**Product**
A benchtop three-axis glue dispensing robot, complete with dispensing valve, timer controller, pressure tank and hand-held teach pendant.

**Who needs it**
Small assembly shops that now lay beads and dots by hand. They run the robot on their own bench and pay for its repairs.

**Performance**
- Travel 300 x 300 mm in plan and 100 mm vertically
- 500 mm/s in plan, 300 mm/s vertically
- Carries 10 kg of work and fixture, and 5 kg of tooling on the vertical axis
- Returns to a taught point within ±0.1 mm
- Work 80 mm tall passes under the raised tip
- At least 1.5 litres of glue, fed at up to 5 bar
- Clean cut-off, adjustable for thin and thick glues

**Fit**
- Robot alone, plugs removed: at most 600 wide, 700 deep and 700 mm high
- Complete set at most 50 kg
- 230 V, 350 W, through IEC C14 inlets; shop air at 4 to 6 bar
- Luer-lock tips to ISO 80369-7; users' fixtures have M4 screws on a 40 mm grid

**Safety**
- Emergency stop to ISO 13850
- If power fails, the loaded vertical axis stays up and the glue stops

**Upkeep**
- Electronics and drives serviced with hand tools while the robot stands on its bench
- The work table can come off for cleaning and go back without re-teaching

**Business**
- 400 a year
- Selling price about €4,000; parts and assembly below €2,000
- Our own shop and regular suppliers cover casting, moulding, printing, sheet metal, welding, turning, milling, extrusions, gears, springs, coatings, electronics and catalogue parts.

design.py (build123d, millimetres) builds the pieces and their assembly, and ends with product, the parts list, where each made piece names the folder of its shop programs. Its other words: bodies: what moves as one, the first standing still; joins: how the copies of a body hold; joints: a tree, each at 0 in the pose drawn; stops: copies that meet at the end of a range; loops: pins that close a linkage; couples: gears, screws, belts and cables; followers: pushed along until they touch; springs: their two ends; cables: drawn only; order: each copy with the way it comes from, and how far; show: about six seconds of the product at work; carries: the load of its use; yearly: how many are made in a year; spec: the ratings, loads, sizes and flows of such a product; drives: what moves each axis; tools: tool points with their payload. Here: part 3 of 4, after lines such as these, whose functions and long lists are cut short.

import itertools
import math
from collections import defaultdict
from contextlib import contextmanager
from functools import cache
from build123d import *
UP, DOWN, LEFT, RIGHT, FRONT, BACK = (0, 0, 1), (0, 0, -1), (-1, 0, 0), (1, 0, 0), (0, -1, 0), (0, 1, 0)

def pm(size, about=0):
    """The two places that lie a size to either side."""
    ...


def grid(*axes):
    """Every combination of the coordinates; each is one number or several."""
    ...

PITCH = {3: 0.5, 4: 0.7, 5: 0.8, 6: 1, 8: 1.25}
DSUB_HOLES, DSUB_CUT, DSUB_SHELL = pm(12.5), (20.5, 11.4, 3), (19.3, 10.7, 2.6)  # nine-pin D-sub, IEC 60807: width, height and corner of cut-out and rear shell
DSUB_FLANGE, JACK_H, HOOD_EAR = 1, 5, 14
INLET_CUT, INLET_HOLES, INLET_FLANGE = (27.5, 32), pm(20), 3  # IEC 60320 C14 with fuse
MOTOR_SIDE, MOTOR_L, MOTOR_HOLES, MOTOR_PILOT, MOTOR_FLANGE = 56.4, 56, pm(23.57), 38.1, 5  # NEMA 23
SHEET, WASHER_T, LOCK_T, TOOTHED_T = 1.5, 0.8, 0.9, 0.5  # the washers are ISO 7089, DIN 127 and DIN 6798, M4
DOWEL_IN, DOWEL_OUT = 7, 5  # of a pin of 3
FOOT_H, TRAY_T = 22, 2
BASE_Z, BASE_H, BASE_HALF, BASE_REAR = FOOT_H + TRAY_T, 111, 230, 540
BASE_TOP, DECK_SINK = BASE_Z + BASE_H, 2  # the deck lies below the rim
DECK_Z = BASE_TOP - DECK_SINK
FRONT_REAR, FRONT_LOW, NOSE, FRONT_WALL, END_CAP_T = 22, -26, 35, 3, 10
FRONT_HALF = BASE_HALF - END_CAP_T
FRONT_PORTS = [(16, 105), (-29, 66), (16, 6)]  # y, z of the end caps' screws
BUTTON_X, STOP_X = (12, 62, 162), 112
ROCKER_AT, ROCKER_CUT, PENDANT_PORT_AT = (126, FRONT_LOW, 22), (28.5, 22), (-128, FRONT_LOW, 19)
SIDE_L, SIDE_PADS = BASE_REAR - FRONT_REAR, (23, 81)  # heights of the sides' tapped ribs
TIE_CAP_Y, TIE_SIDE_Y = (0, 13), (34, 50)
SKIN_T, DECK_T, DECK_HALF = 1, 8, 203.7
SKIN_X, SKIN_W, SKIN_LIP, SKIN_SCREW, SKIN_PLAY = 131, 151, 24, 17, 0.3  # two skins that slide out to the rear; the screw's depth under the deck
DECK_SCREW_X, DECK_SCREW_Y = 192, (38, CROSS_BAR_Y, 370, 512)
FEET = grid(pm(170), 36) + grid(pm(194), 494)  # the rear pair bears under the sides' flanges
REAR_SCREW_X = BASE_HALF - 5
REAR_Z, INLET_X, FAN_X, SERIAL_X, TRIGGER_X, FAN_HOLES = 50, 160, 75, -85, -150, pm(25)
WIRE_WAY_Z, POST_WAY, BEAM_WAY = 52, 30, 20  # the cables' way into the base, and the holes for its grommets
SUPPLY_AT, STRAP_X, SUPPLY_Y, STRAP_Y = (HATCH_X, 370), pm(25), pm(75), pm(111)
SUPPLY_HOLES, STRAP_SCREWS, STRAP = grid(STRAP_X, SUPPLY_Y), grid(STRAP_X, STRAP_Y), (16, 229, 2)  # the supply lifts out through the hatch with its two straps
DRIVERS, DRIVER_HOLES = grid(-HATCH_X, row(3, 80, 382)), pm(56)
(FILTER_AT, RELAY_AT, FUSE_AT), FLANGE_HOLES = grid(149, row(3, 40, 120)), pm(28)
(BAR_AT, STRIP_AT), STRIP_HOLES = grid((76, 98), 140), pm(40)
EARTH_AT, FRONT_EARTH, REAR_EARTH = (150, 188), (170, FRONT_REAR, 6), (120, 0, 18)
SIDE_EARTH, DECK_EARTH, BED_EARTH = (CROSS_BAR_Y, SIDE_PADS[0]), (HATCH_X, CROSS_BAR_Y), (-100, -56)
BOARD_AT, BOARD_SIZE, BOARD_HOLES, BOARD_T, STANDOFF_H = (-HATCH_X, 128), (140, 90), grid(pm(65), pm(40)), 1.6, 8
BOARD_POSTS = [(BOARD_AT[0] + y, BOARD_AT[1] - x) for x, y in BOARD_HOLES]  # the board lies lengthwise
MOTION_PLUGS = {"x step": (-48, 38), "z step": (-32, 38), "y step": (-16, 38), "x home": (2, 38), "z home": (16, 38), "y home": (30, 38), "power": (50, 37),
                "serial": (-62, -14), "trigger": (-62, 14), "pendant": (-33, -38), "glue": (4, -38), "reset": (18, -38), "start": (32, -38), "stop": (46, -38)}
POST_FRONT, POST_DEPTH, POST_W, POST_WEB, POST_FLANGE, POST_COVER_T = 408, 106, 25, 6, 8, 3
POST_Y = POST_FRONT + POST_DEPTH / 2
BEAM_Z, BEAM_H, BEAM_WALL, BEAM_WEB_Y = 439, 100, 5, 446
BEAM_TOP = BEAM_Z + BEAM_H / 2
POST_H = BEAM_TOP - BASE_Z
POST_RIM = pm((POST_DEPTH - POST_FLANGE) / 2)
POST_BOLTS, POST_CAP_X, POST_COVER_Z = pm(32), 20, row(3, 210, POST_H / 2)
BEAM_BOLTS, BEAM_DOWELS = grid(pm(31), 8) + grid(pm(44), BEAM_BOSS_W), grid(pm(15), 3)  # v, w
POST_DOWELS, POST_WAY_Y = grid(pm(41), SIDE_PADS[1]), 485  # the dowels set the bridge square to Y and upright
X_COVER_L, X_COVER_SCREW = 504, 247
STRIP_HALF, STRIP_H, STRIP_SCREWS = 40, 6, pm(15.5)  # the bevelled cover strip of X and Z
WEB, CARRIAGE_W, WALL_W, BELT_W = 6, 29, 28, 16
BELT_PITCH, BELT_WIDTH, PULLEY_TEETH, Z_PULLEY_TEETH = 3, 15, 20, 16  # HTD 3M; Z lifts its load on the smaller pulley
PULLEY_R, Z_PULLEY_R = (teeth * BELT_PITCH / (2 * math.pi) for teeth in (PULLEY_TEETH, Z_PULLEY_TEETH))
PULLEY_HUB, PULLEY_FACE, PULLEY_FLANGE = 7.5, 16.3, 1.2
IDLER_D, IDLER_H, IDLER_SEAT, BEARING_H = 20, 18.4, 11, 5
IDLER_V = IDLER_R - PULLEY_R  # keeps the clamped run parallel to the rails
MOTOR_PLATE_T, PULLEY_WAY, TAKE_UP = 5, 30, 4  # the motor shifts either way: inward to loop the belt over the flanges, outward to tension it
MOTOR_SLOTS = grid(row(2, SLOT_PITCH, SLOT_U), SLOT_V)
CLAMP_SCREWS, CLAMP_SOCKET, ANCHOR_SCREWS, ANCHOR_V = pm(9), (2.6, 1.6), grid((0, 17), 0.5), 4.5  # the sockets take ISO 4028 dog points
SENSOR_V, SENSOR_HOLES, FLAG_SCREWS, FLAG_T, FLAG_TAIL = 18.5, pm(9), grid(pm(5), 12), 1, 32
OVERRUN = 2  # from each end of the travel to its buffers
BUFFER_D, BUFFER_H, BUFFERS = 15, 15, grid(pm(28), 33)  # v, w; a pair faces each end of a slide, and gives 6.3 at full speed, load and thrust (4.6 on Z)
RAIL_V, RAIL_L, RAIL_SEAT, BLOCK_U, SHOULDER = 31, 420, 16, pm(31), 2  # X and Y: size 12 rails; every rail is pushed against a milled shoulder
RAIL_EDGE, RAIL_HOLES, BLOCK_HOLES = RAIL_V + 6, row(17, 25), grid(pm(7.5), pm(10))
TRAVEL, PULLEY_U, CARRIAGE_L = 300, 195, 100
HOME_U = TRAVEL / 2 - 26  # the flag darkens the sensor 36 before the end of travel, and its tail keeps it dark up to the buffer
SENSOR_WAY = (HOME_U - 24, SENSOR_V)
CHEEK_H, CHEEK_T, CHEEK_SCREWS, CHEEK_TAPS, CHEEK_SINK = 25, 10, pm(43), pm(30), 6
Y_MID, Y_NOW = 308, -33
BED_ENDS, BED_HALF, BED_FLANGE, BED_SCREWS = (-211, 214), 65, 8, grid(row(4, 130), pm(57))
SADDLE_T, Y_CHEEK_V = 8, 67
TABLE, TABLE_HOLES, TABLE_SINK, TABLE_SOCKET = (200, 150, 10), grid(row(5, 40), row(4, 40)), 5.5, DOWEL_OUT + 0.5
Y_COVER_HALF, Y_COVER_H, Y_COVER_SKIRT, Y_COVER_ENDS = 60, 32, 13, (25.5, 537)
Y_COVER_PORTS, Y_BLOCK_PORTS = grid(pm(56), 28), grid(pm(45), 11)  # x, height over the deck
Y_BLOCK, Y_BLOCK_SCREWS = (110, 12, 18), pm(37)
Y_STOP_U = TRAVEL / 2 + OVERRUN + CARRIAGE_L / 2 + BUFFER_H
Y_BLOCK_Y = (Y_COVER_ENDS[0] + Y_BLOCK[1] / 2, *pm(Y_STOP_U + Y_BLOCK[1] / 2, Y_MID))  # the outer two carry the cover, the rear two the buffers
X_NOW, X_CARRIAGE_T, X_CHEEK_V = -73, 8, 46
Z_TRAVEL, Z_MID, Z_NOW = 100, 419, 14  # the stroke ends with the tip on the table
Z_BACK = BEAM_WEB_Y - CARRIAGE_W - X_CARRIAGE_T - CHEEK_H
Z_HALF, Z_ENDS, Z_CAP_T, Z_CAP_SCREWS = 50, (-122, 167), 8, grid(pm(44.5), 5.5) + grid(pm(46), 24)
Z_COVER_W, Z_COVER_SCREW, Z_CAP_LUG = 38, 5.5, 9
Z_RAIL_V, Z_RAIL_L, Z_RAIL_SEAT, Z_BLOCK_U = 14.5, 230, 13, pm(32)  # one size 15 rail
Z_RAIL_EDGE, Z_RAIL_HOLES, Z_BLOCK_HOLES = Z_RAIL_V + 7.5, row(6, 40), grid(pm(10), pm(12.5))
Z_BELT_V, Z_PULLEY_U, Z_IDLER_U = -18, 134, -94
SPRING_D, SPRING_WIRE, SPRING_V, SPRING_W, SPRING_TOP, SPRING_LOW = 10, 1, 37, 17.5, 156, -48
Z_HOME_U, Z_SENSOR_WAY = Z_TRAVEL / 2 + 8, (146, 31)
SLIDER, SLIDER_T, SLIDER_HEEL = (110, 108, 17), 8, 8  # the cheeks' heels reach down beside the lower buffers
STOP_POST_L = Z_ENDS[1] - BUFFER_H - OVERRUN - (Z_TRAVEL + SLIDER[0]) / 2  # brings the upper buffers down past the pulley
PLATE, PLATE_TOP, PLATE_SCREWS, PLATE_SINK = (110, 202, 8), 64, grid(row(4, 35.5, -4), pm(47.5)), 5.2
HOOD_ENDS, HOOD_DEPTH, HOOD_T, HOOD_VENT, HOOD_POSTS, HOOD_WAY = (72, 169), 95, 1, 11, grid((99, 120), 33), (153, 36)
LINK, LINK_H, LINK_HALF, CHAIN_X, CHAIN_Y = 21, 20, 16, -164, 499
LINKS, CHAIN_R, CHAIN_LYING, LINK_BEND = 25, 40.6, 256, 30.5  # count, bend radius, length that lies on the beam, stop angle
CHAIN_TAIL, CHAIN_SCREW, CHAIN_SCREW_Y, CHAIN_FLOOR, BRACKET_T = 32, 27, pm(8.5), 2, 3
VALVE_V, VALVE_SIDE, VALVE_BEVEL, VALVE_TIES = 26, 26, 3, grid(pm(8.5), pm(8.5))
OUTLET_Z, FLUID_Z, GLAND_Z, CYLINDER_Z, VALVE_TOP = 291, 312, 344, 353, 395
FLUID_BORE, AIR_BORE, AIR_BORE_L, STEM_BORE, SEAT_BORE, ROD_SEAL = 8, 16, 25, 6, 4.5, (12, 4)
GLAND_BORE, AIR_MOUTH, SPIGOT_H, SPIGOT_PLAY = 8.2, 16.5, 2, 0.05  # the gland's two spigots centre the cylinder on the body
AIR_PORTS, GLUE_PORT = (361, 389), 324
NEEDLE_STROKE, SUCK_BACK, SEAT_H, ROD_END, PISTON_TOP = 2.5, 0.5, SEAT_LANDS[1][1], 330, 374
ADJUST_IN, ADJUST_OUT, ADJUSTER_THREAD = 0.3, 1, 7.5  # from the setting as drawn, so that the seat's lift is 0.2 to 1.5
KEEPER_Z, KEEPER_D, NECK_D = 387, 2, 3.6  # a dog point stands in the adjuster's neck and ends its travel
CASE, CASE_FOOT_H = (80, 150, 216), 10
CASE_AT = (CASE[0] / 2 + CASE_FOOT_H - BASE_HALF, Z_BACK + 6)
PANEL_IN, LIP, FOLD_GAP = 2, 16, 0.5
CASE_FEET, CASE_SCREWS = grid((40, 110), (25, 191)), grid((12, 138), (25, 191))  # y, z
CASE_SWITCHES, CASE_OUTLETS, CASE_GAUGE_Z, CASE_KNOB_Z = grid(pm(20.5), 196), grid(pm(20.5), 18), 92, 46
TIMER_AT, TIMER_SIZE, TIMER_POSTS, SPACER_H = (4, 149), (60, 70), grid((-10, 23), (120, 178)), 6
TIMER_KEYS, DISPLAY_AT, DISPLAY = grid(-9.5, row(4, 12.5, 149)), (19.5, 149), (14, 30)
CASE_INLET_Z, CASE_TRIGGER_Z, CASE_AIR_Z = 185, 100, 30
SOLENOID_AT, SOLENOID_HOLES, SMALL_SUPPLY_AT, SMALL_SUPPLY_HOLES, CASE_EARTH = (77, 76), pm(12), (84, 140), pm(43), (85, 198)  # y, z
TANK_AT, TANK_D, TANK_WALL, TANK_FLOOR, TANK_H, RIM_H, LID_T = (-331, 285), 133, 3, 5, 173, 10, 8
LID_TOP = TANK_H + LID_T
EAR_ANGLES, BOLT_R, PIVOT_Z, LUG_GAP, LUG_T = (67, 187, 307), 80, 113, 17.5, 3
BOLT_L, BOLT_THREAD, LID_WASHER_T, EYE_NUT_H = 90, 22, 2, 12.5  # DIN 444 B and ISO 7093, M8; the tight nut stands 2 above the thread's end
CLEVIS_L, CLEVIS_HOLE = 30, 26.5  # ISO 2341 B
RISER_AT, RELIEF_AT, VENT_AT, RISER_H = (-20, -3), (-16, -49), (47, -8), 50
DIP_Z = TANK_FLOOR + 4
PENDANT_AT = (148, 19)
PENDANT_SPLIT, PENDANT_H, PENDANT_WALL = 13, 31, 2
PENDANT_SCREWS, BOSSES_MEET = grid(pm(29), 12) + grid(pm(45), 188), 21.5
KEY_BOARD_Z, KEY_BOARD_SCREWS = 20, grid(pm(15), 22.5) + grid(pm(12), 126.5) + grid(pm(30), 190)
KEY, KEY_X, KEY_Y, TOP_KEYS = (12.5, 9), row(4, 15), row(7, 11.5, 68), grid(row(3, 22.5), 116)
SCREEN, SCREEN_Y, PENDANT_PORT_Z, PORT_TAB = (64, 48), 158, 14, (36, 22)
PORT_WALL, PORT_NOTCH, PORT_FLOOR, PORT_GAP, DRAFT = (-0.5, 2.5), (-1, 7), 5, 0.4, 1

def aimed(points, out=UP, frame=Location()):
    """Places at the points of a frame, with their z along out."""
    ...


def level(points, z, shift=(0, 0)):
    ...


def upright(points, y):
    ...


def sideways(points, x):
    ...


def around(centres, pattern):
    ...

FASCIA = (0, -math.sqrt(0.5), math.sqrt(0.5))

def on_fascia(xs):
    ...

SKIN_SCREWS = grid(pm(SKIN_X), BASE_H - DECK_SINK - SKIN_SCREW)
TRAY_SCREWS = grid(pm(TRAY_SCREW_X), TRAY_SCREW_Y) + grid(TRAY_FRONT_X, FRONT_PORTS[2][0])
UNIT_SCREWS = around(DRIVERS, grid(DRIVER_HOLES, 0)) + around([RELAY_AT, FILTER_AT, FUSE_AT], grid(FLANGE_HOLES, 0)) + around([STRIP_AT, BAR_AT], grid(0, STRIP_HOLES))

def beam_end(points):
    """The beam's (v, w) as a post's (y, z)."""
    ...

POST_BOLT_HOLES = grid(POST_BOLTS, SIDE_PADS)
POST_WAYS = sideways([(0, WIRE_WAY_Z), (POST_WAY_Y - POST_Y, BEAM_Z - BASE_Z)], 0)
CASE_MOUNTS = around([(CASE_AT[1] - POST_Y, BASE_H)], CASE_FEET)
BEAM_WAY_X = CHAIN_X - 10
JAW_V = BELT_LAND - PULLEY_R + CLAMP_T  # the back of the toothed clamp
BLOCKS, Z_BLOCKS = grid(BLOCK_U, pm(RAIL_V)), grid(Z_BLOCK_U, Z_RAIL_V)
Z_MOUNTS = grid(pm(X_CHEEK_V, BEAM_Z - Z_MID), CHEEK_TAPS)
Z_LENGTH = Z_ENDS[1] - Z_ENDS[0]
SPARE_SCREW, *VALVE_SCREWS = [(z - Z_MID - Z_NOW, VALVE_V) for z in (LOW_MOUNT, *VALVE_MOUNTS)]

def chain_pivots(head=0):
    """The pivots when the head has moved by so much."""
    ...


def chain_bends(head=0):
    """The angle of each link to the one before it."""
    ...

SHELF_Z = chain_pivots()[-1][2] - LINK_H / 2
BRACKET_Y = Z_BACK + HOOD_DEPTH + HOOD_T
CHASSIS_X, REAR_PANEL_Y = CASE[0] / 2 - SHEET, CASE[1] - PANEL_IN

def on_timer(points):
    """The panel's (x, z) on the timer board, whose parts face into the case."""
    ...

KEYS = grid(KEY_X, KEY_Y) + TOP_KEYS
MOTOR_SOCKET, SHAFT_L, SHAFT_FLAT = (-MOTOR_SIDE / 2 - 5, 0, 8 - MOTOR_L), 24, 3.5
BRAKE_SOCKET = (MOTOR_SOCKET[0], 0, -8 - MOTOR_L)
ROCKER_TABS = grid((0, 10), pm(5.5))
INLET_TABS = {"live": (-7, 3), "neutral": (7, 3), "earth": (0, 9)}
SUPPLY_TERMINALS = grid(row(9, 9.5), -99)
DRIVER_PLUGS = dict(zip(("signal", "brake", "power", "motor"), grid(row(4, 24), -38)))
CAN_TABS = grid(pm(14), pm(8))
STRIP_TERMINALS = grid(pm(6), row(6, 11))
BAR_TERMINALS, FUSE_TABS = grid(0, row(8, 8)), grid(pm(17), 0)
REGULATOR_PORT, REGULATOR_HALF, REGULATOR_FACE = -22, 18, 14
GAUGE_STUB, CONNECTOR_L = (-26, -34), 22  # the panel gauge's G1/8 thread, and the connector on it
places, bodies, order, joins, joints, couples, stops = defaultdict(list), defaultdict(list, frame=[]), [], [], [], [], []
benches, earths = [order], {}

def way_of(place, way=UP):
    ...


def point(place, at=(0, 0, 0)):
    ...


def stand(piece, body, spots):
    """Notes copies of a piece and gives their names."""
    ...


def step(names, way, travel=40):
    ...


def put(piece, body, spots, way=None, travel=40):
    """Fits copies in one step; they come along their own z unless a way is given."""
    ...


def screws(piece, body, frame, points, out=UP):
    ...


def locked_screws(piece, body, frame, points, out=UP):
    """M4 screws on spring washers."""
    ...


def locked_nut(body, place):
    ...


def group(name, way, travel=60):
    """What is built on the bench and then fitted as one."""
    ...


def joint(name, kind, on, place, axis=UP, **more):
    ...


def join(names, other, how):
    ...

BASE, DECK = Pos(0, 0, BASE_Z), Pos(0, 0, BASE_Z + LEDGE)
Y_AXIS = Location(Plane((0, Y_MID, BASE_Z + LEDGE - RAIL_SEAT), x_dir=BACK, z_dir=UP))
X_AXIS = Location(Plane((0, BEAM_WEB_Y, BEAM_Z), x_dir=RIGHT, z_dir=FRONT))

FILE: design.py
Z_AXIS = Location(Plane((X_NOW, Z_BACK, Z_MID), x_dir=UP, z_dir=FRONT))
Z_SLIDE = Z_AXIS * Pos(Z_NOW, 0, CARRIAGE_W)
TOOL = Z_SLIDE * Pos(0, 0, SLIDER[2])
VALVE = Pos(*point(TOOL, (0, VALVE_V, PLATE[2] + VALVE_SIDE / 2))[:2], 0)
CONTROLLER, PENDANT, TANK = Pos(*CASE_AT, BASE_TOP), Pos(*PENDANT_AT, DECK_Z), Pos(*TANK_AT, 0)


def fit_guides(axis, fixed, moving, size, rails, holes, seat, blocks, length, screw):
    put(f"Rail {size}", fixed, aimed(grid(0, rails, seat), UP, axis))
    screws(screw, fixed, axis, grid(holes, rails, seat + size * 2 / 3 - 4.5))
    for u in blocks:
        put(f"Guide block {size}", moving, aimed(grid(u, rails, seat), UP, axis), way_of(axis, RIGHT), length / 2 + 25 - u)


def fit_drive(name, line, fixed, moving, motor_u, idler_u, home_u, now, socket=0, lead_way=SENSOR_WAY, pulley="Pulley", r=PULLEY_R, braked=False):
    """Motor, idler, home sensor and belt of one axis; line is the frame of the belt's middle."""
    out, back, rotor, wheel = way_of(line), way_of(line, DOWN), f"{name} motor", f"{name} idler"
    centre = line * Pos(motor_u, r - PULLEY_R, 0)
    motor = centre * Pos(0, 0, -MOTOR_PLATE_T)
    mesh = Rot(0, 0, math.degrees((BELT_PITCH / 2 - motor_u + now) % BELT_PITCH / r) - 90)
    hub = centre * Pos(0, 0, BELT_W - PULLEY_FACE / 2 - PULLEY_FLANGE - PULLEY_HUB) * mesh
    with group(rotor, back):
        case, shaft = (("Z motor", "Z brake"), "Z motor shaft") if braked else (("Motor",), "Motor shaft")
        step([copy for piece in case for copy in stand(piece, fixed, motor * Rot(0, 0, socket))] + stand(shaft, rotor, motor * mesh), back)
        put("Motor plate", fixed, motor)
        locked_screws("Cap screw M4x10", fixed, motor, grid(MOTOR_HOLES, MOTOR_HOLES, -MOTOR_FLANGE), DOWN)
        driver = put(pulley, rotor, hub)
        for at, way in (((SHAFT_FLAT + 4, 0, PULLEY_HUB / 2), RIGHT), ((0, 8, PULLEY_HUB / 2), BACK)):
            put("Set screw M3x4", rotor, aimed([at], way, hub), travel=8)
    put("Washer M4", fixed, aimed(level(MOTOR_SLOTS, 0), DOWN, motor))
    locked_screws("Cap screw M4x12", fixed, motor, level(MOTOR_SLOTS, -WASHER_T), DOWN)
    axle = line * Pos(idler_u, IDLER_V, 0)
    put("Washer M5", fixed, axle * Pos(0, 0, WEB))
    put("Idler pin", fixed, axle)
    with group(wheel, out):
        idler = put("Idler", wheel, axle * Pos(0, 0, BELT_W))
        for k in range(2):
            seat = axle * Pos(0, 0, IDLER_SEAT + k * BEARING_H)
            rings = step(stand("Bearing outer ring", wheel, seat) + stand("Bearing inner ring", fixed, seat), out)
            join(rings[:1], idler[0], "press")
    locked_nut(fixed, axle * Pos(0, 0, IDLER_SEAT + 2 * BEARING_H))
    put("Cable bush", fixed, line * Pos(*lead_way, 0))
    sensor = line * Pos(home_u, SENSOR_V, WEB)
    put("Home sensor", fixed, sensor)
    screws("Button screw M3x6", fixed, sensor, grid(SENSOR_HOLES, 0, 2))
    with group(f"{name} belt", out):
        clamp = line * Pos(now, 0, 0)
        put("Belt anchor", moving, clamp)
        belt = put(f"{name.upper()} belt", fixed, centre * Pos(0, 0, BELT_W - BELT_WIDTH / 2), back)
        put("Belt clamp", moving, aimed([(0, JAW_V, BELT_W)], FRONT, clamp), back)
        put("Dog screw M4x10", moving, aimed(grid(CLAMP_SCREWS, JAW_V - CLAMP_SOCKET[1] + 10, BELT_W), BACK, clamp), travel=12)
    joint(rotor, "hinge", fixed, motor)
    joint(wheel, "hinge", fixed, axle * Pos(0, 0, BELT_W))
    anchor = f"Belt anchor-{len(places['Belt anchor'])}"
    couples.append({"follows": rotor, "drive": name, "ratio": math.degrees(1 / r), "between": [driver[0], anchor], "belt": belt[0]})
    couples.append({"follows": wheel, "drive": rotor, "between": [idler[0], driver[0]], "belt": belt[0]})


def fit_carriage(piece, body, place, thickness, block_screws, over_tail, v=0):
    flag = place * Pos(0, v + SENSOR_V, 0)
    with group(piece.lower(), {"from": way_of(place), "travel": 60, "aside": {over_tail: way_of(place, (-24, 0, 0))}}):  # that block is slid over the flag's tail afterwards
        put(piece, body, place)
        put("Home flag", body, flag, way_of(place, DOWN))
        screws("Button screw M3x6", body, flag, level(FLAG_SCREWS, -FLAG_T), DOWN)
        if piece == "Z slider":
            put("Spring post", body, aimed([(SPRING_LOW, SPRING_V, 0)], DOWN, place))
    screws(f"Cap screw M3x{thickness}", body, place, level(block_screws, thickness - 3))
    screws("Sunk screw M4x16", body, place, level(ANCHOR_SCREWS, thickness, (0, v)))


def fit_cheeks(body, top, v):
    put("Cheek", body, aimed(grid(0, pm(v), 0), UP, top))
    screws("Cap screw M4x25", body, top, grid(CHEEK_SCREWS, pm(v), CHEEK_H - CHEEK_SINK))


def fit_buffers(name, body, axis, seats, slide):
    """A pair at each end of an axis, facing its slide."""
    ends = next(entry["range"] for entry in joints if entry["name"] == name)
    for u, inward, at in zip(seats, (RIGHT, LEFT), ends):
        pair = put("Buffer", body, aimed(sideways(BUFFERS, u), inward, axis), travel=10)
        stops.append({"joint": name, "at": at, "between": [slide, pair[0]]})


def fit_dsub(body, place, panel):
    put("D-sub socket", body, place)
    put("Jack post", body, aimed(grid(DSUB_HOLES, 0, DSUB_FLANGE), UP, place))
    put("Nut M3", body, aimed(grid(DSUB_HOLES, 0, -panel), DOWN, place), travel=10)


def fit_plug(body, socket):
    place = socket * Pos(0, 0, DSUB_FLANGE + JACK_H)
    put("D-sub plug", body, place)
    put("Thumb screw", body, aimed(grid(DSUB_HOLES, 0, HOOD_EAR), UP, place))


def fit_inlet(piece, body, place):
    put(piece, body, place)
    screws("Button screw M3x8", body, place, grid(INLET_HOLES, 0, INLET_FLANGE))
    put("Nut M3", body, aimed(grid(INLET_HOLES, 0, -SHEET), DOWN, place), travel=30)


def fit_nut(piece, body, place, panel, travel=40):
    put(piece, body, aimed([(0, 0, -panel)], DOWN, place), travel=travel)


def fit_button(name, body, place, barrel, cap, panel):
    step(stand(barrel, body, place) + stand(cap, name, place), way_of(place), 50)
    fit_nut(f"Panel nut M{barrel.split()[-1]}", body, place, panel)
    joint(name, "slide", body, place, DOWN, range=[0, 2.5])


def fit_earth(sheet, place, thickness):
    """A stud that is pressed into a steel sheet."""
    join(put("Earth stud", "frame", place * Pos(0, 0, -thickness), way_of(place, DOWN)), f"{sheet}-1", "press")
    earths[sheet] = put("Ring terminal", "frame", place, travel=20)[0]
    locked_nut("frame", place * Pos(0, 0, WASHER_T))


def fit_bond(piece, place):
    """An earth screw in a bare spot of an anodised piece."""
    put("Toothed washer", "frame", place, travel=10)
    earths[piece] = put("Ring terminal", "frame", place * Pos(0, 0, TOOTHED_T), travel=10)[0]
    locked_screws("Cap screw M4x8", "frame", place, [(0, 0, TOOTHED_T + WASHER_T)])


def fit_gauge(parts, body, place, dial_z, angle):
    dial = place * Pos(0, 0, dial_z)
    spots = (place, dial, dial * Pos(0, 0, 0.6) * Rot(0, 0, angle))
    case, face, hand = step([stand(piece, body, spot)[0] for piece, spot in zip(parts, spots)], way_of(place), 50)
    join([face, hand], case, "press")  # the gauge's own movement turns the pointer, behind a glass


def fit_regulator(name, body, place, way, travel):
    step(stand("Regulator", body, place) + stand("Regulator knob", name, place), way, travel)
    joint(name, "hinge", body, place)  # the knob's screw ends after some turns


def build_base():
    put("Deck plate", "frame", DECK)
    fit_bond("Deck plate", aimed(level([DECK_EARTH], 0), DOWN, DECK)[0])
    for side, piece in ((-1, "Left side"), (1, "Right side")):
        put(piece, "frame", BASE * Pos(side * BASE_HALF, 0, 0), (side, 0, 0))
        fit_bond(piece, aimed(sideways([SIDE_EARTH], side * FRONT_HALF), (-side, 0, 0), BASE)[0])
    screws("Sunk screw M5x16", "frame", DECK, grid(pm(DECK_SCREW_X), DECK_SCREW_Y, DECK_T))
    with group("front", FRONT):
        put("Front profile", "frame", BASE)
        for name, place in zip(("glue button", "reset button", "start button"), aimed(on_fascia(BUTTON_X), FASCIA, BASE)):
            fit_button(name, "frame", place, "Button body 19", "Steel button", FRONT_WALL)
        collar = aimed(on_fascia(STOP_X), FASCIA, BASE)[0]
        put("Stop collar", "frame", collar)
        stop = collar * Pos(0, 0, 1)
        step(stand("Stop body", "frame", stop) + stand("Stop head", "stop button", stop), FASCIA, 60)
        fit_nut("Panel nut M22", "frame", collar, FRONT_WALL, 45)
        joint("stop button", "slide", "frame", stop, DOWN, range=[0, 4])
        rocker = aimed([ROCKER_AT], FRONT, BASE)[0]
        step(stand("Rocker housing", "frame", rocker) + stand("Rocker", "mains switch", rocker), FRONT)
        join(["Rocker housing-1"], "Front profile-1", "snap")
        joint("mains switch", "hinge", "frame", rocker, FRONT, range=[0, 16])
        fit_dsub("frame", aimed([PENDANT_PORT_AT], FRONT, BASE)[0], FRONT_WALL)
        fit_bond("Front profile", aimed([FRONT_EARTH], BACK, BASE)[0])
        for side, piece in ((-1, "Left end cap"), (1, "Right end cap")):
            put(piece, "frame", BASE * Pos(side * FRONT_HALF, 0, 0), (side, 0, 0))
            screws("Sunk screw M4x20", "frame", BASE, sideways(FRONT_PORTS, side * BASE_HALF), (side, 0, 0))
    for side in (-1, 1):
        put("Tie plate", "frame", aimed([(side * (FRONT_HALF - 1.5) - 1.5, 0, 0)], RIGHT, BASE), (-side, 0, 0), 20)
        screws("Cap screw M4x8", "frame", BASE, grid(side * (FRONT_HALF - 3), TIE_CAP_Y + TIE_SIDE_Y, SIDE_PADS), (-side, 0, 0))


def build_y_axis():
    joint("y", "slide", "frame", Y_AXIS * Pos(Y_NOW, 0, CARRIAGE_W), RIGHT, moves="table", range=list(pm(TRAVEL / 2 + OVERRUN, -Y_NOW)))
    with group("y bed", DOWN, 140):
        put("Y bed", "frame", Y_AXIS)
        fit_bond("Y bed", aimed(level([BED_EARTH], BED_FLANGE), DOWN, Y_AXIS)[0])
        fit_guides(Y_AXIS, "frame", "table", 12, pm(RAIL_V), RAIL_HOLES, RAIL_SEAT, [Y_NOW + u for u in BLOCK_U], RAIL_L, "Cap screw M3x8")
        fit_drive("y", Y_AXIS, "frame", "table", PULLEY_U, -PULLEY_U, HOME_U, Y_NOW)
    screws("Sunk screw M5x16", "frame", Y_AXIS, level(BED_SCREWS, RAIL_SEAT + DECK_T))
    saddle = Y_AXIS * Pos(Y_NOW, 0, CARRIAGE_W)
    fit_carriage("Y saddle", "table", saddle, SADDLE_T, around(BLOCKS, BLOCK_HOLES), "Guide block 12-2")
    fit_cheeks("table", saddle * Pos(0, 0, SADDLE_T), Y_CHEEK_V)
    deck = Pos(0, 0, DECK_Z)
    put("Y end block", "frame", aimed(grid(0, Y_BLOCK_Y, DECK_T), UP, DECK))
    screws("Cap screw M4x20", "frame", DECK, grid(Y_BLOCK_SCREWS, Y_BLOCK_Y, DECK_T + Y_BLOCK[2] - 4))
    fit_buffers("y", "frame", Y_AXIS, pm(Y_STOP_U), "Y saddle-1")
    ends = list(zip((Y_COVER_ENDS[0] - SHEET, Y_COVER_ENDS[1] + SHEET), (FRONT, BACK)))
    with group("y cover", UP):
        put("Y cover", "frame", deck * Pos(0, Y_COVER_ENDS[0], 0))
        for y, out in ends:
            put("Y end plate", "frame", aimed([(0, y + SHEET * (out == FRONT), 0)], FRONT, deck), out)
            screws("Button screw M3x8", "frame", deck, upright(Y_COVER_PORTS, y), out)
    for y, out in ends:
        screws("Button screw M4x8", "frame", deck, upright(Y_BLOCK_PORTS, y), out)
    table = Pos(*point(saddle, (0, 0, SADDLE_T + CHEEK_H)))
    for x, cheek in zip(pm(Y_CHEEK_V), ("Cheek-2", "Cheek-1")):
        join(put("Dowel", "table", table * Pos(x, 0, -DOWEL_IN)), cheek, "press")
    put("Table", "table", table)
    screws("Cap screw M5x16", "table", table, grid(pm(Y_CHEEK_V), CHEEK_TAPS, TABLE[2] - TABLE_SINK))


POSTS = [(side, Pos(side * BASE_HALF, POST_Y, BASE_Z)) for side in (-1, 1)]

def build_bridge():
    """Left post, beam and right post go onto their dowels from the side, one after the other."""
    (_, left), (_, right) = POSTS
    slide = X_AXIS * Pos(X_NOW, 0, CARRIAGE_W)
    joint("x", "slide", "frame", slide, RIGHT, moves="head", range=list(pm(TRAVEL / 2 + OVERRUN, -X_NOW)))
    for (side, place), piece in zip(POSTS, ("Left side-1", "Right side-1")):
        join(put("Post dowel", "frame", aimed(sideways(POST_DOWELS, -side * END_CAP_T), (side, 0, 0), place)), piece, "press")
    with group("left post", LEFT):
        put("Left post", "frame", left)
        put("Post bush", "frame", aimed(POST_WAYS, LEFT, left))
    screws("Cap screw M6x16", "frame", left, sideways(POST_BOLT_HOLES, -POST_WEB), LEFT)
    with group("beam", RIGHT):
        put("Beam", "frame", X_AXIS)
        for side in (-1, 1):
            join(put("Dowel", "frame", aimed(sideways(BEAM_DOWELS, side * (BASE_HALF - DOWEL_IN)), (side, 0, 0), X_AXIS)), "Beam-1", "press")
        fit_guides(X_AXIS, "frame", "head", 12, pm(RAIL_V), RAIL_HOLES, RAIL_SEAT, [X_NOW + u for u in BLOCK_U], RAIL_L, "Cap screw M3x8")
        fit_drive("x", X_AXIS, "frame", "head", PULLEY_U, -PULLEY_U, HOME_U, X_NOW)
        fit_carriage("X carriage", "head", slide, X_CARRIAGE_T, around(BLOCKS, BLOCK_HOLES), "Guide block 12-6")
        fit_cheeks("head", slide * Pos(0, 0, X_CARRIAGE_T), X_CHEEK_V)
        put("Beam bush", "frame", Pos(BEAM_WAY_X, CHAIN_Y, BEAM_TOP - BEAM_WALL))
    screws("Cap screw M6x16", "frame", left, sideways(beam_end(BEAM_BOLTS), -POST_WEB), LEFT)
    put("Right post", "frame", right, RIGHT)
    screws("Cap screw M6x16", "frame", right, sideways(POST_BOLT_HOLES + beam_end(BEAM_BOLTS), POST_WEB), RIGHT)
    fit_buffers("x", "frame", X_AXIS, pm(BASE_HALF), "X carriage-1")
    cover = X_AXIS * Pos(0, 0, BEAM_WEB_Y - POST_FRONT)
    put("X cover", "frame", cover)
    screws("Button screw M4x12", "frame", cover, grid(pm(X_COVER_SCREW), STRIP_SCREWS, STRIP_H))


def build_z_axis():
    joint("z", "slide", "head", Z_SLIDE, RIGHT, moves="tool", range=list(pm(Z_TRAVEL / 2 + OVERRUN, -Z_NOW)))
    put("Z housing", "head", Z_AXIS)
    screws("Sunk screw M5x16", "head", Z_AXIS, level(Z_MOUNTS, WEB))
    fit_drive("z", Z_AXIS * Pos(0, Z_BELT_V, 0), "head", "tool", Z_PULLEY_U, Z_IDLER_U, Z_HOME_U, Z_NOW, -90, (Z_SENSOR_WAY[0], Z_SENSOR_WAY[1] - Z_BELT_V), "Z pulley", Z_PULLEY_R, braked=True)
    fit_guides(Z_AXIS, "head", "tool", 15, Z_RAIL_V, Z_RAIL_HOLES, Z_RAIL_SEAT, [Z_NOW + u for u in Z_BLOCK_U], Z_RAIL_L, "Cap screw M3x10")
    put("Spring post", "head", Z_AXIS * Pos(SPRING_TOP, SPRING_V, WEB))
    put("Z spring", "head", Z_AXIS * Pos(Z_NOW + SPRING_LOW, SPRING_V, SPRING_W))
    fit_carriage("Z slider", "tool", Z_SLIDE, SLIDER_T, around(Z_BLOCKS, Z_BLOCK_HOLES), "Guide block 15-1", Z_BELT_V)
    for u, way in zip(Z_ENDS, (-1, 1)):
        cap = Z_AXIS * Location(Plane((u, 0, 0), x_dir=(0, way, 0), z_dir=(way, 0, 0)))
        put("Z cap", "head", cap)
        screws("Sunk screw M3x16", "head", cap, level(Z_CAP_SCREWS, Z_CAP_T))
    put("Stop post", "head", aimed(sideways(BUFFERS, Z_ENDS[1]), LEFT, Z_AXIS), travel=10)
    fit_buffers("z", "head", Z_AXIS, (Z_ENDS[0], Z_ENDS[1] - STOP_POST_L), "Z slider-1")
    cover = Z_AXIS * Pos(sum(Z_ENDS) / 2, 0, Z_COVER_W)
    put("Z cover", "head", cover)
    screws("Sunk screw M3x12", "head", cover, grid(pm(Z_LENGTH / 2 - Z_COVER_SCREW), STRIP_SCREWS, STRIP_H))
    put("Hood post", "head", aimed(level(HOOD_POSTS, 0), DOWN, Z_AXIS))
    with group("hood", BACK, 80):
        put("Motor hood", "head", aimed([(sum(HOOD_ENDS) / 2, 0, 0)], DOWN, Z_AXIS))
        put("Grommet", "head", aimed(level([HOOD_WAY], -HOOD_DEPTH), DOWN, Z_AXIS))
    put("Chain bracket", "head", Pos(X_NOW, BRACKET_Y, SHELF_Z), BACK)
    screws("Button screw M4x12", "head", Z_AXIS, level(HOOD_POSTS, Z_BACK - BRACKET_Y - BRACKET_T), DOWN)


def build_chain():
    pivots = chain_pivots()
    with group("drag chain", BACK, 70):  # it comes with its links snapped together
        put("Chain fixed end", "frame", Pos(pivots[0]))
        for k, (at, bent, slope) in enumerate(zip(pivots, chain_bends(), itertools.accumulate(chain_bends())), 1):
            put("Chain link", f"link {k}", Pos(at) * Rot(0, -slope, 0), {"in_place": "threaded"})
            joint(f"link {k}", "hinge", f"link {k - 1}" if k > 1 else "frame", Pos(at), FRONT, range=[-bent, LINK_BEND - bent], limp=True)
        put("Chain moving end", "head", Pos(pivots[-1]) * Rot(0, 180, 0), {"in_place": "threaded"})
    for body, at, screw in (("frame", pivots[0], "Button screw M3x6"), ("head", pivots[-1], "Button screw M3x5")):
        screws(screw, body, Pos(at), grid(-CHAIN_SCREW, CHAIN_SCREW_Y, CHAIN_FLOOR - LINK_H / 2))


def build_valve():
    def at(z):
        return VALVE * Pos(0, 0, z)

    seat_z = FLUID_Z + SUCK_BACK
    with group("tool plate", FRONT):
        put("Valve body", "tool", at(FLUID_Z))
        join(put("Rod seal", "tool", at(GLAND_Z - SPIGOT_H - ROD_SEAL[1])), "Valve body-1", "press")
        put("Valve gland", "tool", at(GLAND_Z))
        join(put("Rod seal", "tool", at(CYLINDER_Z + SPIGOT_H - ROD_SEAL[1])), "Valve gland-1", "press")
        with group("piston", UP):
            put("Piston", "needle", at(ROD_END))
            put("O-ring 13x1.5", "needle", at(PISTON_TOP - 3))
        put("Seat spring", "needle", at(seat_z + SEAT_H), DOWN)
        with group("seat", DOWN):
            put("Valve seat", "seat", at(seat_z))
            put("O-ring 6.2x1", "seat", at(seat_z + 3.5))
        put("Needle", "needle", at(seat_z), DOWN)
        put("O-ring 9x1.5", "tool", at(FLUID_Z + 0.6), DOWN)
        put("Valve outlet", "tool", at(OUTLET_Z), DOWN)
        put("O-ring 16.5x1", "tool", at(CYLINDER_Z + 0.4))
        put("Valve cylinder", "tool", at(CYLINDER_Z))
        screws("Cap screw M3x50", "tool", VALVE, level(VALVE_TIES, FLUID_Z - 3), DOWN)
        with group("adjuster", UP):
            put("Adjuster", "adjuster", at(PISTON_TOP))
            put("Lock ring", "lock ring", at(VALVE_TOP), DOWN)
            put("O-ring 4.2x1", "adjuster", at(PISTON_TOP + 6.7), DOWN)
        keeper = screws("Dog screw M3x10", "tool", VALVE, [(0, NECK_D / 2 + 0.2 + 10, KEEPER_Z)], BACK)
        put("O-ring 8.5x1.5", "tool", at(OUTLET_Z + 0.6), DOWN)
        put("Luer adapter", "tool", at(OUTLET_Z), DOWN)
        join(put("Tip", "tool", at(OUTLET_Z), DOWN), "Luer adapter-1", "press")  # the lock collar's thread draws it onto the taper
        lower, upper, glue = aimed(grid(0, -VALVE_SIDE / 2, (*AIR_PORTS, GLUE_PORT)), FRONT, VALVE)
        put("Air elbow", "tool", [lower * Rot(0, 0, 217), upper * Rot(0, 0, 208)])
        put("Glue elbow", "tool", glue * Rot(0, 0, 173))
        put("Tool plate", "tool", TOOL, BACK)
        screws("Sunk screw M4x12", "tool", TOOL, level(VALVE_SCREWS, 0), DOWN)
    screws("Cap screw M5x12", "tool", TOOL, level(PLATE_SCREWS[:2] + PLATE_SCREWS[4:], PLATE[2] - PLATE_SINK))  # the third pair from the top stays free
    joint("needle", "slide", "tool", at(PISTON_TOP), DOWN, range=[0, NEEDLE_STROKE])
    joint("seat", "slide", "tool", at(seat_z), DOWN, range=[0, SUCK_BACK])
    turns = [-360 * ADJUST_OUT, 360 * ADJUST_IN]
    joint("adjuster", "screw", "tool", at(VALVE_TOP), DOWN, pitch=1, range=turns, after={"lock ring": 450, "needle": NEEDLE_STROKE}, holds_by=["Lock ring-1", "Valve cylinder-1"])
    stops.extend({"joint": "adjuster", "at": end, "between": ["Adjuster-1", *keeper]} for end in turns)
    stops.extend({"joint": "needle", "at": end, "between": ["Piston-1", other]} for end, other in ((0, "Adjuster-1"), (NEEDLE_STROKE, "Valve gland-1")))
    joint("lock ring", "screw", "adjuster", at(VALVE_TOP), pitch=1, range=[0, 450])


def close_bridge():
    for side, place in POSTS:
        out = (side, 0, 0)
        cover = aimed([(side * POST_W, 0, POST_H / 2)], out, place)
        put("Post cover", "frame", cover)
        screws("Sunk screw M3x8", "frame", place, grid(side * (POST_W + POST_COVER_T), POST_RIM, POST_COVER_Z), out)
        for z, way in ((-SHEET, DOWN), (POST_H, UP)):
            put("Post cap", "frame", place * Pos(0, 0, z) * Rot(0, 0, 90 - 90 * side), way, 15)
            screws("Button screw M4x8", "frame", place, grid(side * POST_CAP_X, POST_RIM, z + SHEET * (way == UP)), way)
    back = aimed([(0, POST_FRONT + POST_DEPTH + SHEET, BEAM_Z)], FRONT)[0]
    put("Beam back", "frame", back, BACK)
    screws("Button screw M4x8", "frame", back, grid(pm(X_COVER_SCREW), STRIP_SCREWS, 0), DOWN)


def close_base():
    """The base is wired through the hatches before the skins slide in."""
    with group("rear panel", BACK):
        rear = BASE * Pos(0, BASE_REAR, 0)
        put("Rear panel", "frame", rear)
        join(put("Clinch nut M4", "frame", aimed(upright(SKIN_SCREWS, 0), FRONT, rear), travel=10), "Rear panel-1", "press")
        fit_earth("Rear panel", aimed([REAR_EARTH], FRONT, rear)[0], SHEET)
        inlet, serial, trigger = aimed(grid((INLET_X, SERIAL_X, TRIGGER_X), SHEET, REAR_Z), BACK, rear)
        fit_inlet("Mains inlet", "frame", inlet)
        fit_dsub("frame", serial, SHEET)
        put("Round socket", "frame", trigger)
        fit_nut("Panel nut M12", "frame", trigger, SHEET)
        fan = aimed([(FAN_X, 0, REAR_Z)], FRONT, rear)[0]
        step(stand("Fan frame", "frame", fan) + stand("Fan rotor", "fan", fan), FRONT)
        joint("fan", "hinge", "frame", fan)
        screws("Button screw M4x35", "frame", fan, grid(FAN_HOLES, FAN_HOLES, -SHEET), DOWN)
        put("Lock nut M4", "frame", aimed(grid(FAN_HOLES, FAN_HOLES, 25), UP, fan))
    screws("Button screw M4x8", "frame", rear, grid(pm(REAR_SCREW_X), SHEET, SIDE_PADS), BACK)
    put("Deck skin", "frame", aimed(grid(pm(SKIN_X), 0, DECK_Z)), BACK, BASE_REAR)
    put("Toothed washer", "frame", aimed(upright(SKIN_SCREWS, SHEET + SKIN_T), BACK, rear), travel=10)
    screws("Button screw M4x8", "frame", rear, upright(SKIN_SCREWS, SHEET + SKIN_T + TOOTHED_T), BACK)


def build_tray():
    with group("tray", DOWN):
        put("Tray", "frame", Pos(0, 0, FOOT_H))
        join(put("Standoff", "frame", aimed(level(BOARD_POSTS, FOOT_H)), DOWN), "Tray-1", "press")
        join(put("Clinch nut M4", "frame", aimed(level(UNIT_SCREWS, FOOT_H), DOWN), travel=10), "Tray-1", "press")
        join(put("Clinch nut M3", "frame", aimed(level(STRAP_SCREWS, FOOT_H, SUPPLY_AT), DOWN), travel=10), "Tray-1", "press")
        fit_earth("Tray", BASE * Pos(*EARTH_AT, 0), TRAY_T)
        put("Rubber foot", "frame", aimed(level(FEET, FOOT_H)), DOWN)
        put("Nut M8", "frame", aimed(level(FEET, BASE_Z)))
        straps = Pos(*SUPPLY_AT, BASE_Z)
        with group("supply", UP):
            put("Power supply", "frame", straps * Pos(0, 0, STRAP[2]))
            put("Supply strap", "frame", aimed(grid(STRAP_X, 0, 0), UP, straps), DOWN)
            screws("Button screw M4x6", "frame", straps, level(SUPPLY_HOLES, 0), DOWN)
        screws("Button screw M3x6", "frame", straps, level(STRAP_SCREWS, STRAP[2]))
        for piece, spots in (("Driver", DRIVERS), ("Relay", [RELAY_AT]), ("Mains filter", [FILTER_AT]), ("Fuse holder", [FUSE_AT]), ("Terminal strip", [STRIP_AT]), ("Earth bar", [BAR_AT])):
            put(piece, "frame", aimed(level(spots, BASE_Z)))
        locked_screws("Button screw M4x8", "frame", BASE, level(UNIT_SCREWS, 3))
        board = Pos(*BOARD_AT, FOOT_H + STANDOFF_H) * Rot(0, 0, -90)
        put("Motion board", "frame", board)
        screws("Button screw M3x6", "frame", board, level(BOARD_HOLES, BOARD_T))
    screws("Button screw M4x8", "frame", BASE, level(TRAY_SCREWS, -TRAY_T), DOWN)


def build_controller():
    def on_front(points):
        return aimed(upright(points, PANEL_IN), FRONT, CONTROLLER)

    def on_floor(points):
        return aimed(sideways(points, SHEET - CHASSIS_X), RIGHT, CONTROLLER)

    with group("controller", BACK, 200):
        put("Chassis", "frame", CONTROLLER)
        fit_earth("Chassis", on_floor([CASE_EARTH])[0] * Rot(0, 0, 180), SHEET)
        for piece, spots in (("Clinch nut M4", on_floor(CASE_FEET)), ("Clinch nut M3", aimed(sideways(CASE_SCREWS, CHASSIS_X - SHEET), LEFT, CONTROLLER))):
            join(put(piece, "frame", spots, travel=10), "Chassis-1", "press")
        gauge, knob = on_front([(0, CASE_GAUGE_Z), (0, CASE_KNOB_Z)])
        fit_gauge(("Panel gauge", "Panel dial", "Panel pointer"), "frame", gauge, 2, 40)
        fit_nut("Gauge ring", "frame", gauge, SHEET)
        screws("Button screw M3x12", "frame", CONTROLLER, upright(TIMER_POSTS, PANEL_IN), FRONT)
        put("Spacer", "frame", aimed(upright(TIMER_POSTS, PANEL_IN + SHEET), BACK, CONTROLLER), travel=20)
        board_y = PANEL_IN + SHEET + SPACER_H
        board = aimed(upright([TIMER_AT], board_y), BACK, CONTROLLER)[0]
        with group("timer", BACK, 30):
            put("Timer board", "frame", board)
            for piece, spots in (("Timer key", TIMER_KEYS), ("Timer display", [DISPLAY_AT])):
                join(put(piece, "frame", aimed(upright(spots, board_y), FRONT, CONTROLLER)), "Timer board-1", "solder")
        put("Nut M3", "frame", aimed(level(on_timer(TIMER_POSTS), BOARD_T), UP, board), travel=20)
        purge, power = on_front(CASE_SWITCHES)
        fit_button("purge button", "frame", purge, "Button body 16", "Green button", SHEET)
        fit_button("controller switch", "frame", power, "Switch body 16", "Red button", SHEET)
        for place in on_front(CASE_OUTLETS) + aimed([(0, REAR_PANEL_Y, CASE_AIR_Z)], BACK, CONTROLLER):
            put("Bulkhead", "frame", place)
            fit_nut("Panel nut M12", "frame", place, SHEET, 20)
        body = knob * Pos(0, 0, -SHEET)
        with group("valve regulator", BACK, 45):
            fit_regulator("valve pressure", "frame", body, BACK, 45)
            for side in (-1, 1):
                put("Port elbow", "frame", body * Location(Plane((side * REGULATOR_HALF, 0, REGULATOR_PORT), x_dir=DOWN, z_dir=(side, 0, 0))))
            put("Gauge elbow", "frame", body * Location(Plane((0, REGULATOR_FACE, REGULATOR_PORT), x_dir=DOWN, z_dir=BACK)))
        put("Black ring", "frame", knob)
        inlet, trigger = aimed(grid(0, REAR_PANEL_Y, (CASE_INLET_Z, CASE_TRIGGER_Z)), BACK, CONTROLLER)
        fit_inlet("Controller inlet", "frame", inlet)
        put("Round socket", "frame", trigger)
        fit_nut("Panel nut M12", "frame", trigger, SHEET, 20)
        for piece, at, holes, stud, grip in (("Solenoid valve", SOLENOID_AT, SOLENOID_HOLES, "Stud M3x25", 18.5), ("Small supply", SMALL_SUPPLY_AT, SMALL_SUPPLY_HOLES, "Stud M3x10", 4.5)):
            place = on_floor([at])[0]
            join(put(stud, "frame", aimed(grid(holes, 0, -SHEET), UP, place), LEFT), "Chassis-1", "press")
            put(piece, "frame", place)
            put("Nut M3", "frame", aimed(grid(holes, 0, grip), UP, place))
        put("Gauge connector", "frame", aimed([(0, 0, GAUGE_STUB[0] - 1)], DOWN, gauge))
        put("Left shell", "frame", CONTROLLER, LEFT, 50)
        put("Case foot", "frame", aimed(sideways(CASE_FEET, -CASE[0] / 2), LEFT, CONTROLLER))
        put("Right shell", "frame", CONTROLLER, RIGHT, 50)
        screws("Button screw M3x6", "frame", CONTROLLER, sideways(CASE_SCREWS, CASE[0] / 2), RIGHT)
    screws("Button screw M4x10", "frame", POSTS[0][1], sideways(CASE_MOUNTS, -POST_WEB), LEFT)
    for socket in places["Round socket"]:
        put("Round plug", "frame", socket)


def build_tank():
    ears = [TANK * Rot(0, 0, angle) * Pos(BOLT_R, 0, PIVOT_Z) for angle in EAR_ANGLES]
    with group("tank", LEFT):
        put("Tank floor", "tank", TANK)
        put("Tank shell", "tank", TANK * Pos(0, 0, TANK_FLOOR))
        welded = ["Tank floor-1"] + put("Tank rim", "tank", TANK * Pos(0, 0, TANK_H - RIM_H))
        for ear in ears:
            welded += put("Tank lug", "tank", aimed(grid(0, (-LUG_GAP / 2, LUG_GAP / 2 + LUG_T), 0), FRONT, ear), way_of(ear, RIGHT))
        join(welded, "Tank shell-1", "weld")
        join(put("O-ring 120x3", "tank", TANK * Pos(0, 0, TANK_H - 1.2)), "Tank rim-1", "rests")
        put("Tank lid", "lid", TANK * Pos(0, 0, TANK_H))
        for k, (ear, angle, eye) in enumerate(zip(ears, EAR_ANGLES, (0, 0, 115)), 1):
            bolt, nut = f"swing bolt {k}", f"eye nut {k}"
            put("Swing bolt", bolt, ear, way_of(ear, RIGHT))
            pin = aimed([(0, LUG_GAP / 2 + LUG_T, 0)], BACK, ear)[0]
            put("Clevis pin", "tank", pin, travel=CLEVIS_L + 2)
            put("Washer M8", "tank", aimed([(0, 0, -LUG_GAP - 2 * LUG_T)], DOWN, pin), travel=10)
            put("Split pin", "tank", aimed([(0, -4, -CLEVIS_HOLE)], FRONT, pin), travel=18)
            seat = ear * Pos(0, 0, LID_TOP - PIVOT_Z)
            washer = put("Lid washer", nut, seat)  # it lies loose on the bolt
            put("Eye nut", nut, seat * Pos(0, 0, LID_WASHER_T) * Rot(0, 0, eye - angle))
            joint(bolt, "hinge", "tank", ear, BACK, range=[0, 160], after={nut: 1800}, holds_by=[washer[0], "Tank lid-1"])
            joint(nut, "screw", bolt, seat, pitch=PITCH[8], range=[0, 7200], after={bolt: 90}, comes_out=True)  # five turns free the bolt; swung aside, the nut runs right off
        outlet, riser, relief, vent = aimed(level([(0, 0), RISER_AT, RELIEF_AT, VENT_AT], LID_TOP), UP, TANK)
        put("Tube gland", "lid", outlet)
        join(put("Dip tube", "lid", TANK * Pos(0, 0, DIP_Z), travel=200), "Tube gland-1", "crimp")  # the gland's nut closes a ferrule on it
        step(stand("Vent valve", "lid", vent) + stand("Vent handle", "vent", vent), UP)
        joint("vent", "hinge", "lid", vent * Pos(0, 0, 42), range=[0, 90])
        put("Relief valve", "lid", relief)
        put("Riser", "lid", riser)
        body = riser * Rot(0, 0, 10) * Location(Plane((REGULATOR_PORT, 0, RISER_H + REGULATOR_HALF), x_dir=DOWN, z_dir=LEFT))
        with group("tank regulator", UP):
            fit_regulator("tank pressure", "lid", body, UP, 20)
            put("Red ring", "lid", body)
            put("Push-in fitting", "lid", aimed([(-REGULATOR_HALF, 0, REGULATOR_PORT)], LEFT, body))
            fit_gauge(("Tank gauge", "Dial", "Pointer"), "lid", aimed([(0, REGULATOR_FACE, REGULATOR_PORT)], BACK, body)[0] * Rot(0, 0, 90), 23, 145)
    released = {f"{name} {k}": turn for k in range(1, len(ears) + 1) for name, turn in (("eye nut", 1800), ("swing bolt", 90))}
    joint("lid", "slide", "tank", outlet, range=[0, TANK_H], after={"tank": 200, **released}, loose=True)
    joint("tank", "slide", "frame", TANK, LEFT, range=[0, 200], loose=True)  # it only stands on the bench


def key_piece(x, y):
    column, line = (KEY_X.index(x), KEY_Y.index(y)) if y in KEY_Y else (0, 0)
    if column == 3:
        return "Red key" if line == 4 else "Blue key"
    return "White key" if line < 4 else "Orange key" if (column, line) == (1, 5) else "Dark key"


def build_pendant():
    port = aimed([(0, PORT_WALL[0], PENDANT_PORT_Z)], FRONT, PENDANT)[0]
    with group("pendant", {"path": [[0, 0, DECK_SINK + 1], [150, 0, 0]]}):
        put("Pendant front", "frame", PENDANT)
        join(put("Keypad overlay", "frame", PENDANT * Pos(0, 0, PENDANT_H)), "Pendant front-1", "glue")
        board = PENDANT * Pos(0, 0, KEY_BOARD_Z)
        with group("key board", DOWN):
            put("Key board", "frame", board)
            parts = [name for x, y in KEYS for name in stand(key_piece(x, y), "frame", board * Pos(x, y, BOARD_T))]
            join(step(parts + stand("Screen", "frame", board * Pos(0, SCREEN_Y, BOARD_T)), UP), "Key board-1", "solder")
        screws("Tapping screw 2.2x6.5", "frame", board, level(KEY_BOARD_SCREWS, 0), DOWN)
        with group("pendant back", DOWN):
            put("Pendant back", "frame", PENDANT)
            fit_dsub("frame", port, 3)
        screws("Tapping screw 2.9x9.5", "frame", PENDANT, level(PENDANT_SCREWS, BOSSES_MEET - 3), DOWN)
    join(["Pendant back-1"], "Deck skin-2", "rests")
    for socket in (places["D-sub socket"][0], port):
        fit_plug("frame", socket)


def glide(start, end, seconds):
    count = max(math.ceil(abs(end[0] - start[0]) / 5), 1)
    steps = []
    for k in range(1, count + 1):
        x, y = (a + (b - a) * k / count for a, b in zip(start, end))
        links = {f"link {n}": round(now - drawn, 3) for n, (now, drawn) in enumerate(zip(chain_bends(x), chain_bends()), 1)}
        steps.append({"move": {"x": x, "y": y, **links}, "seconds": seconds / count, "steady": True})
    return steps


for stage in (build_base, build_y_axis, build_tray, build_bridge, build_z_axis, build_chain, build_valve, close_base, build_controller, close_bridge, build_tank, build_pendant):
    stage()


# ---- Cables and tubes
def bends(d, body, corners):
    """Points with their directions along straight runs whose corners are rounded."""
    corners = [Vector(*c) for c in corners]
    ways = [(b - a).normalized() for a, b in zip(corners, corners[1:])]
    marks = [(corners[0], ways[0])]
    for k, corner in enumerate(corners[1:-1], 1):
        room = min((corner - corners[k - 1]).length * (0.9 if k == 1 else 0.5), (corner - corners[k + 1]).length * (0.9 if k == len(ways) - 1 else 0.5))
        reach = min(max(4 * d * math.tan(math.radians(ways[k - 1].get_angle(ways[k])) / 2), 2 * d), room)
        marks += [(corner - ways[k - 1] * reach, ways[k - 1]), (corner + ways[k] * reach, ways[k])]
    marks.append((corners[-1], ways[-1]))
    return [[body, list(at), list(way)] for k, (at, way) in enumerate(marks) if not k or (at - marks[k - 1][0]).length > 0.3]


def lead(d, colour, *stretches):
    return {"d": d, "finish": colour if colour == "clear" else f"{colour} plastic", "through": [mark for stretch in stretches for mark in stretch]}


def wire(d, colour, *corners):
    return lead(d, colour, bends(d, "frame", corners))


def over(at, z):
    return (at[0], at[1], z)


def down_to(at, z):
    return over(at, z), at


def hop(d, colour, a, b, z):
    """Between two terminals that face up."""
    return wire(d, colour, a, over(a, z), *down_to(b, z))


def on(copy, *at):
    piece, _, number = copy.rpartition("-")
    return point(places[piece][int(number) - 1], at)


def tab(copy, at, z, straight=12):
    """A terminal behind a panel part, and a point further behind it."""
    return on(copy, *at, z), on(copy, *at, z - straight)


def earth(piece, straight=32):
    """A piece's earth terminal, and a point straight out from it."""
    return [on(earths[piece], 13, 0, z) for z in (4, 4 + straight)]


def hose(d, colour, start, middle, end):
    """Hangs free through the middle points; start and end are (body, point, direction)."""
    points = [start[1], *(at for _, at in middle), end[1]]
    return lead(d, colour, [list(start)], [[body, at, list((Vector(*b) - Vector(*a)).normalized())] for (body, at), a, b in zip(middle, points, points[2:])], [list(end)])


def base_wiring():
    supply = [on("Power supply-1", *at, 18) for at in SUPPLY_TERMINALS]
    strip = [on("Terminal strip-1", *at, 15) for at in STRIP_TERMINALS]
    relay, mains = ([on(can, *at, 35) for at in CAN_TABS] for can in ("Relay-1", "Mains filter-1"))
    bar, fuse = [on("Earth bar-1", *at, 12) for at in BAR_TERMINALS], [on("Fuse holder-1", *at, 10) for at in FUSE_TABS]
    stop = [tab("Stop body-1", at, -43) for at in grid(pm(5), pm(4))]

    def board(plug, pin=0):
        return on("Motion board-1", MOTION_PLUGS[plug][0] + pin, MOTION_PLUGS[plug][1], BOARD_T)

    def driver(k, plug, pin=0):
        return on(f"Driver-{k}", DRIVER_PLUGS[plug][0] + pin, DRIVER_PLUGS[plug][1], 24)

    wires = [wire(2.5, "green", *tab("Mains inlet-1", INLET_TABS["earth"], -29, 20), (176, 440, 65), (176, 240, 65), *down_to(earth("Tray")[0], 65)),
             hop(2.5, "green", earth("Tray")[0], bar[7], 56), hop(2.5, "green", supply[6], bar[6], 70),
             wire(2.5, "green", *earth("Rear panel", 40), (50, 496, 42), (50, 220, 52), *down_to(bar[5], 52)), wire(2.5, "green", *earth("Front profile", 22), (76, 48, 56), *down_to(bar[0], 56)),
             wire(2.5, "green", *earth("Left side", 240), *down_to(bar[1], 56))]
    wires += [wire(2.5, "green", *earth(piece), *down_to(bar[k], z)) for piece, k, z in (("Y bed", 2, 79), ("Deck plate", 3, 87), ("Right side", 4, 62))]
    for k, (core, colour) in enumerate((("live", "brown"), ("neutral", "blue"))):
        wires += [wire(2.5, colour, *tab("Mains inlet-1", INLET_TABS[core], -29, 30), (184 + 4 * k, 430, 72), (184 + 4 * k, 70, 72), *tab("Rocker housing-1", ROCKER_TABS[2 + k], -24, 25)[::-1]),
                  wire(2.5, colour, *tab("Rocker housing-1", ROCKER_TABS[k], -24, 25), *down_to(mains[2 * k], 84)),
                  hop(2.5, colour, mains[2 * k + 1], supply[8 - k], 90 + 4 * k)]
    wires += [hop(3, "red", supply[0], fuse[0], 60), hop(2.5, "red", fuse[1], strip[6], 70), hop(3, "black", supply[3], strip[8], 66), hop(3, "red", supply[1], relay[3], 76), hop(3, "red", relay[1], strip[10], 80),
              wire(1.6, "red", *stop[2], *down_to(strip[0], 86)), wire(1.6, "red", *stop[3], *down_to(relay[2], 84)), hop(1.6, "black", relay[0], strip[9], 73), hop(1.6, "red", relay[2], driver(2, "brake", 4), 98)]
    for k, colour in enumerate(("red", "black")):
        wires += [hop(3, colour, strip[4 - 2 * k + n % 2], driver(n, "power", 5 * k - 2.5), 66 + 3 * n + 9 * k) for n in (1, 2, 3)]
        wires += [hop(1.6, colour, strip[1 + k], board("power", 5 * k - 2.5), 62 + 2 * k),
                  wire(1.6, colour, *stop[k], *down_to(board("stop", 2.5 * k), 72)),
                  wire(1.6, colour, on("Fan frame-1", -27.5, 16 + 2 * k, 25), on("Fan frame-1", -27.5, 16 + 2 * k, 80), *down_to(strip[7 + 2 * k], 90))]
        wires += [wire(1.6, colour, *tab(f"Button body 19-{n}", (8 * k - 4, 0), -37), *down_to(board(plug, 2.5 * k), 56 + 4 * n)) for n, plug in enumerate(("glue", "reset", "start"), 1)]
    wires += [hop(3, "grey", board(f"{axis} step"), driver(k, "signal"), 60 + 5 * k) for k, axis in enumerate("xzy", 1)]
    wires += [wire(3, "grey", *tab("D-sub socket-1", (0, 0), -10, 45), *down_to(board("pendant"), 62)),
              wire(3, "grey", *tab("D-sub socket-2", (0, 0), -10, 25), (-172, 500, 95), *down_to(board("serial"), 95)),
              wire(3, "grey", *tab("Round socket-1", (0, 0), -14, 25), (-178, 440, 100), *down_to(board("trigger"), 100))]

    def from_sensor(axis, depth):
        return [point(axis, at) for at in ((HOME_U - 13, SENSOR_V, WEB + 1.2), (*SENSOR_WAY, WEB + 8), (*SENSOR_WAY, -depth))]

    def down_post(across, up, end):
        """Along the beam's back, down the left post and into the base."""
        x, top, low = -BASE_HALF - 16, BEAM_Z + up, BASE_Z + WIRE_WAY_Z + up
        return [(x, POST_WAY_Y + across, top), (x, POST_Y + across, low), (-190, POST_Y + across, low), *down_to(end, low)]

    def through_chain(d, across, in_head, end):
        pivots = [Vector(x, y + across, z) for x, y, z in chain_pivots()]
        links = [[f"link {k}", list((a + b) / 2), list((a - b).normalized())] for k, (a, b) in enumerate(zip(pivots, pivots[1:]), 1)]
        head = [point(Z_AXIS, at) for at in in_head] + [point(Z_AXIS, (*in_head[-1][:2], Z_BACK - CHAIN_Y - across)), tuple(pivots[-1])]
        drop = (CHAIN_X - 13, CHAIN_Y + across, pivots[0].Z)
        return lead(d, "black", bends(d, "head", head), links[::-1], bends(d, "frame", [tuple(pivots[0] + Vector(4, 0, 0)), drop, over(drop, BEAM_Z + 5), *down_post(across, 5, end)]))

    socket, (way, brake) = Z_BELT_V + Z_PULLEY_R - PULLEY_R - MOTOR_SOCKET[0], (plug[2] - MOTOR_PLATE_T for plug in (MOTOR_SOCKET, BRAKE_SOCKET))
    u, v = HOOD_WAY
    return wires + [
        wire(4, "black", on("Motor-1", *MOTOR_SOCKET), on("Motor-1", -65, *MOTOR_SOCKET[1:]), (-25, 402, 80), *down_to(driver(3, "motor"), 80)),
        wire(2, "black", *from_sensor(Y_AXIS, 14), *down_to(board("y home"), 96)),
        wire(4, "black", on("Motor-2", *MOTOR_SOCKET), on("Motor-2", -80, *MOTOR_SOCKET[1:]), (40, POST_WAY_Y + 5, BEAM_Z - 4), *down_post(5, -4, driver(1, "motor"))),
        wire(2, "black", *from_sensor(X_AXIS, 18), (40, POST_WAY_Y - 6, BEAM_Z - 4), *down_post(-6, -4, board("x home"))),
        through_chain(4, 4, [(Z_PULLEY_U, socket, way), (Z_PULLEY_U, v - 4, way), (u + 2.5, v, way - 18)], driver(2, "motor")),
        through_chain(3, -1, [(Z_PULLEY_U, socket, brake), (Z_PULLEY_U, v - 10, brake), (u - 2, v - 2, brake - 10)], driver(2, "brake", -4)),
        through_chain(2, -5, [(Z_HOME_U + 13, Z_BELT_V + SENSOR_V, WEB + 1.2), (Z_SENSOR_WAY[0] - 35, 2, WEB + 1.2), (Z_SENSOR_WAY[0], 2, 18), (*Z_SENSOR_WAY, 18), (*Z_SENSOR_WAY, -20), (u - 2, v + 2, -45)], board("z home")),
    ]
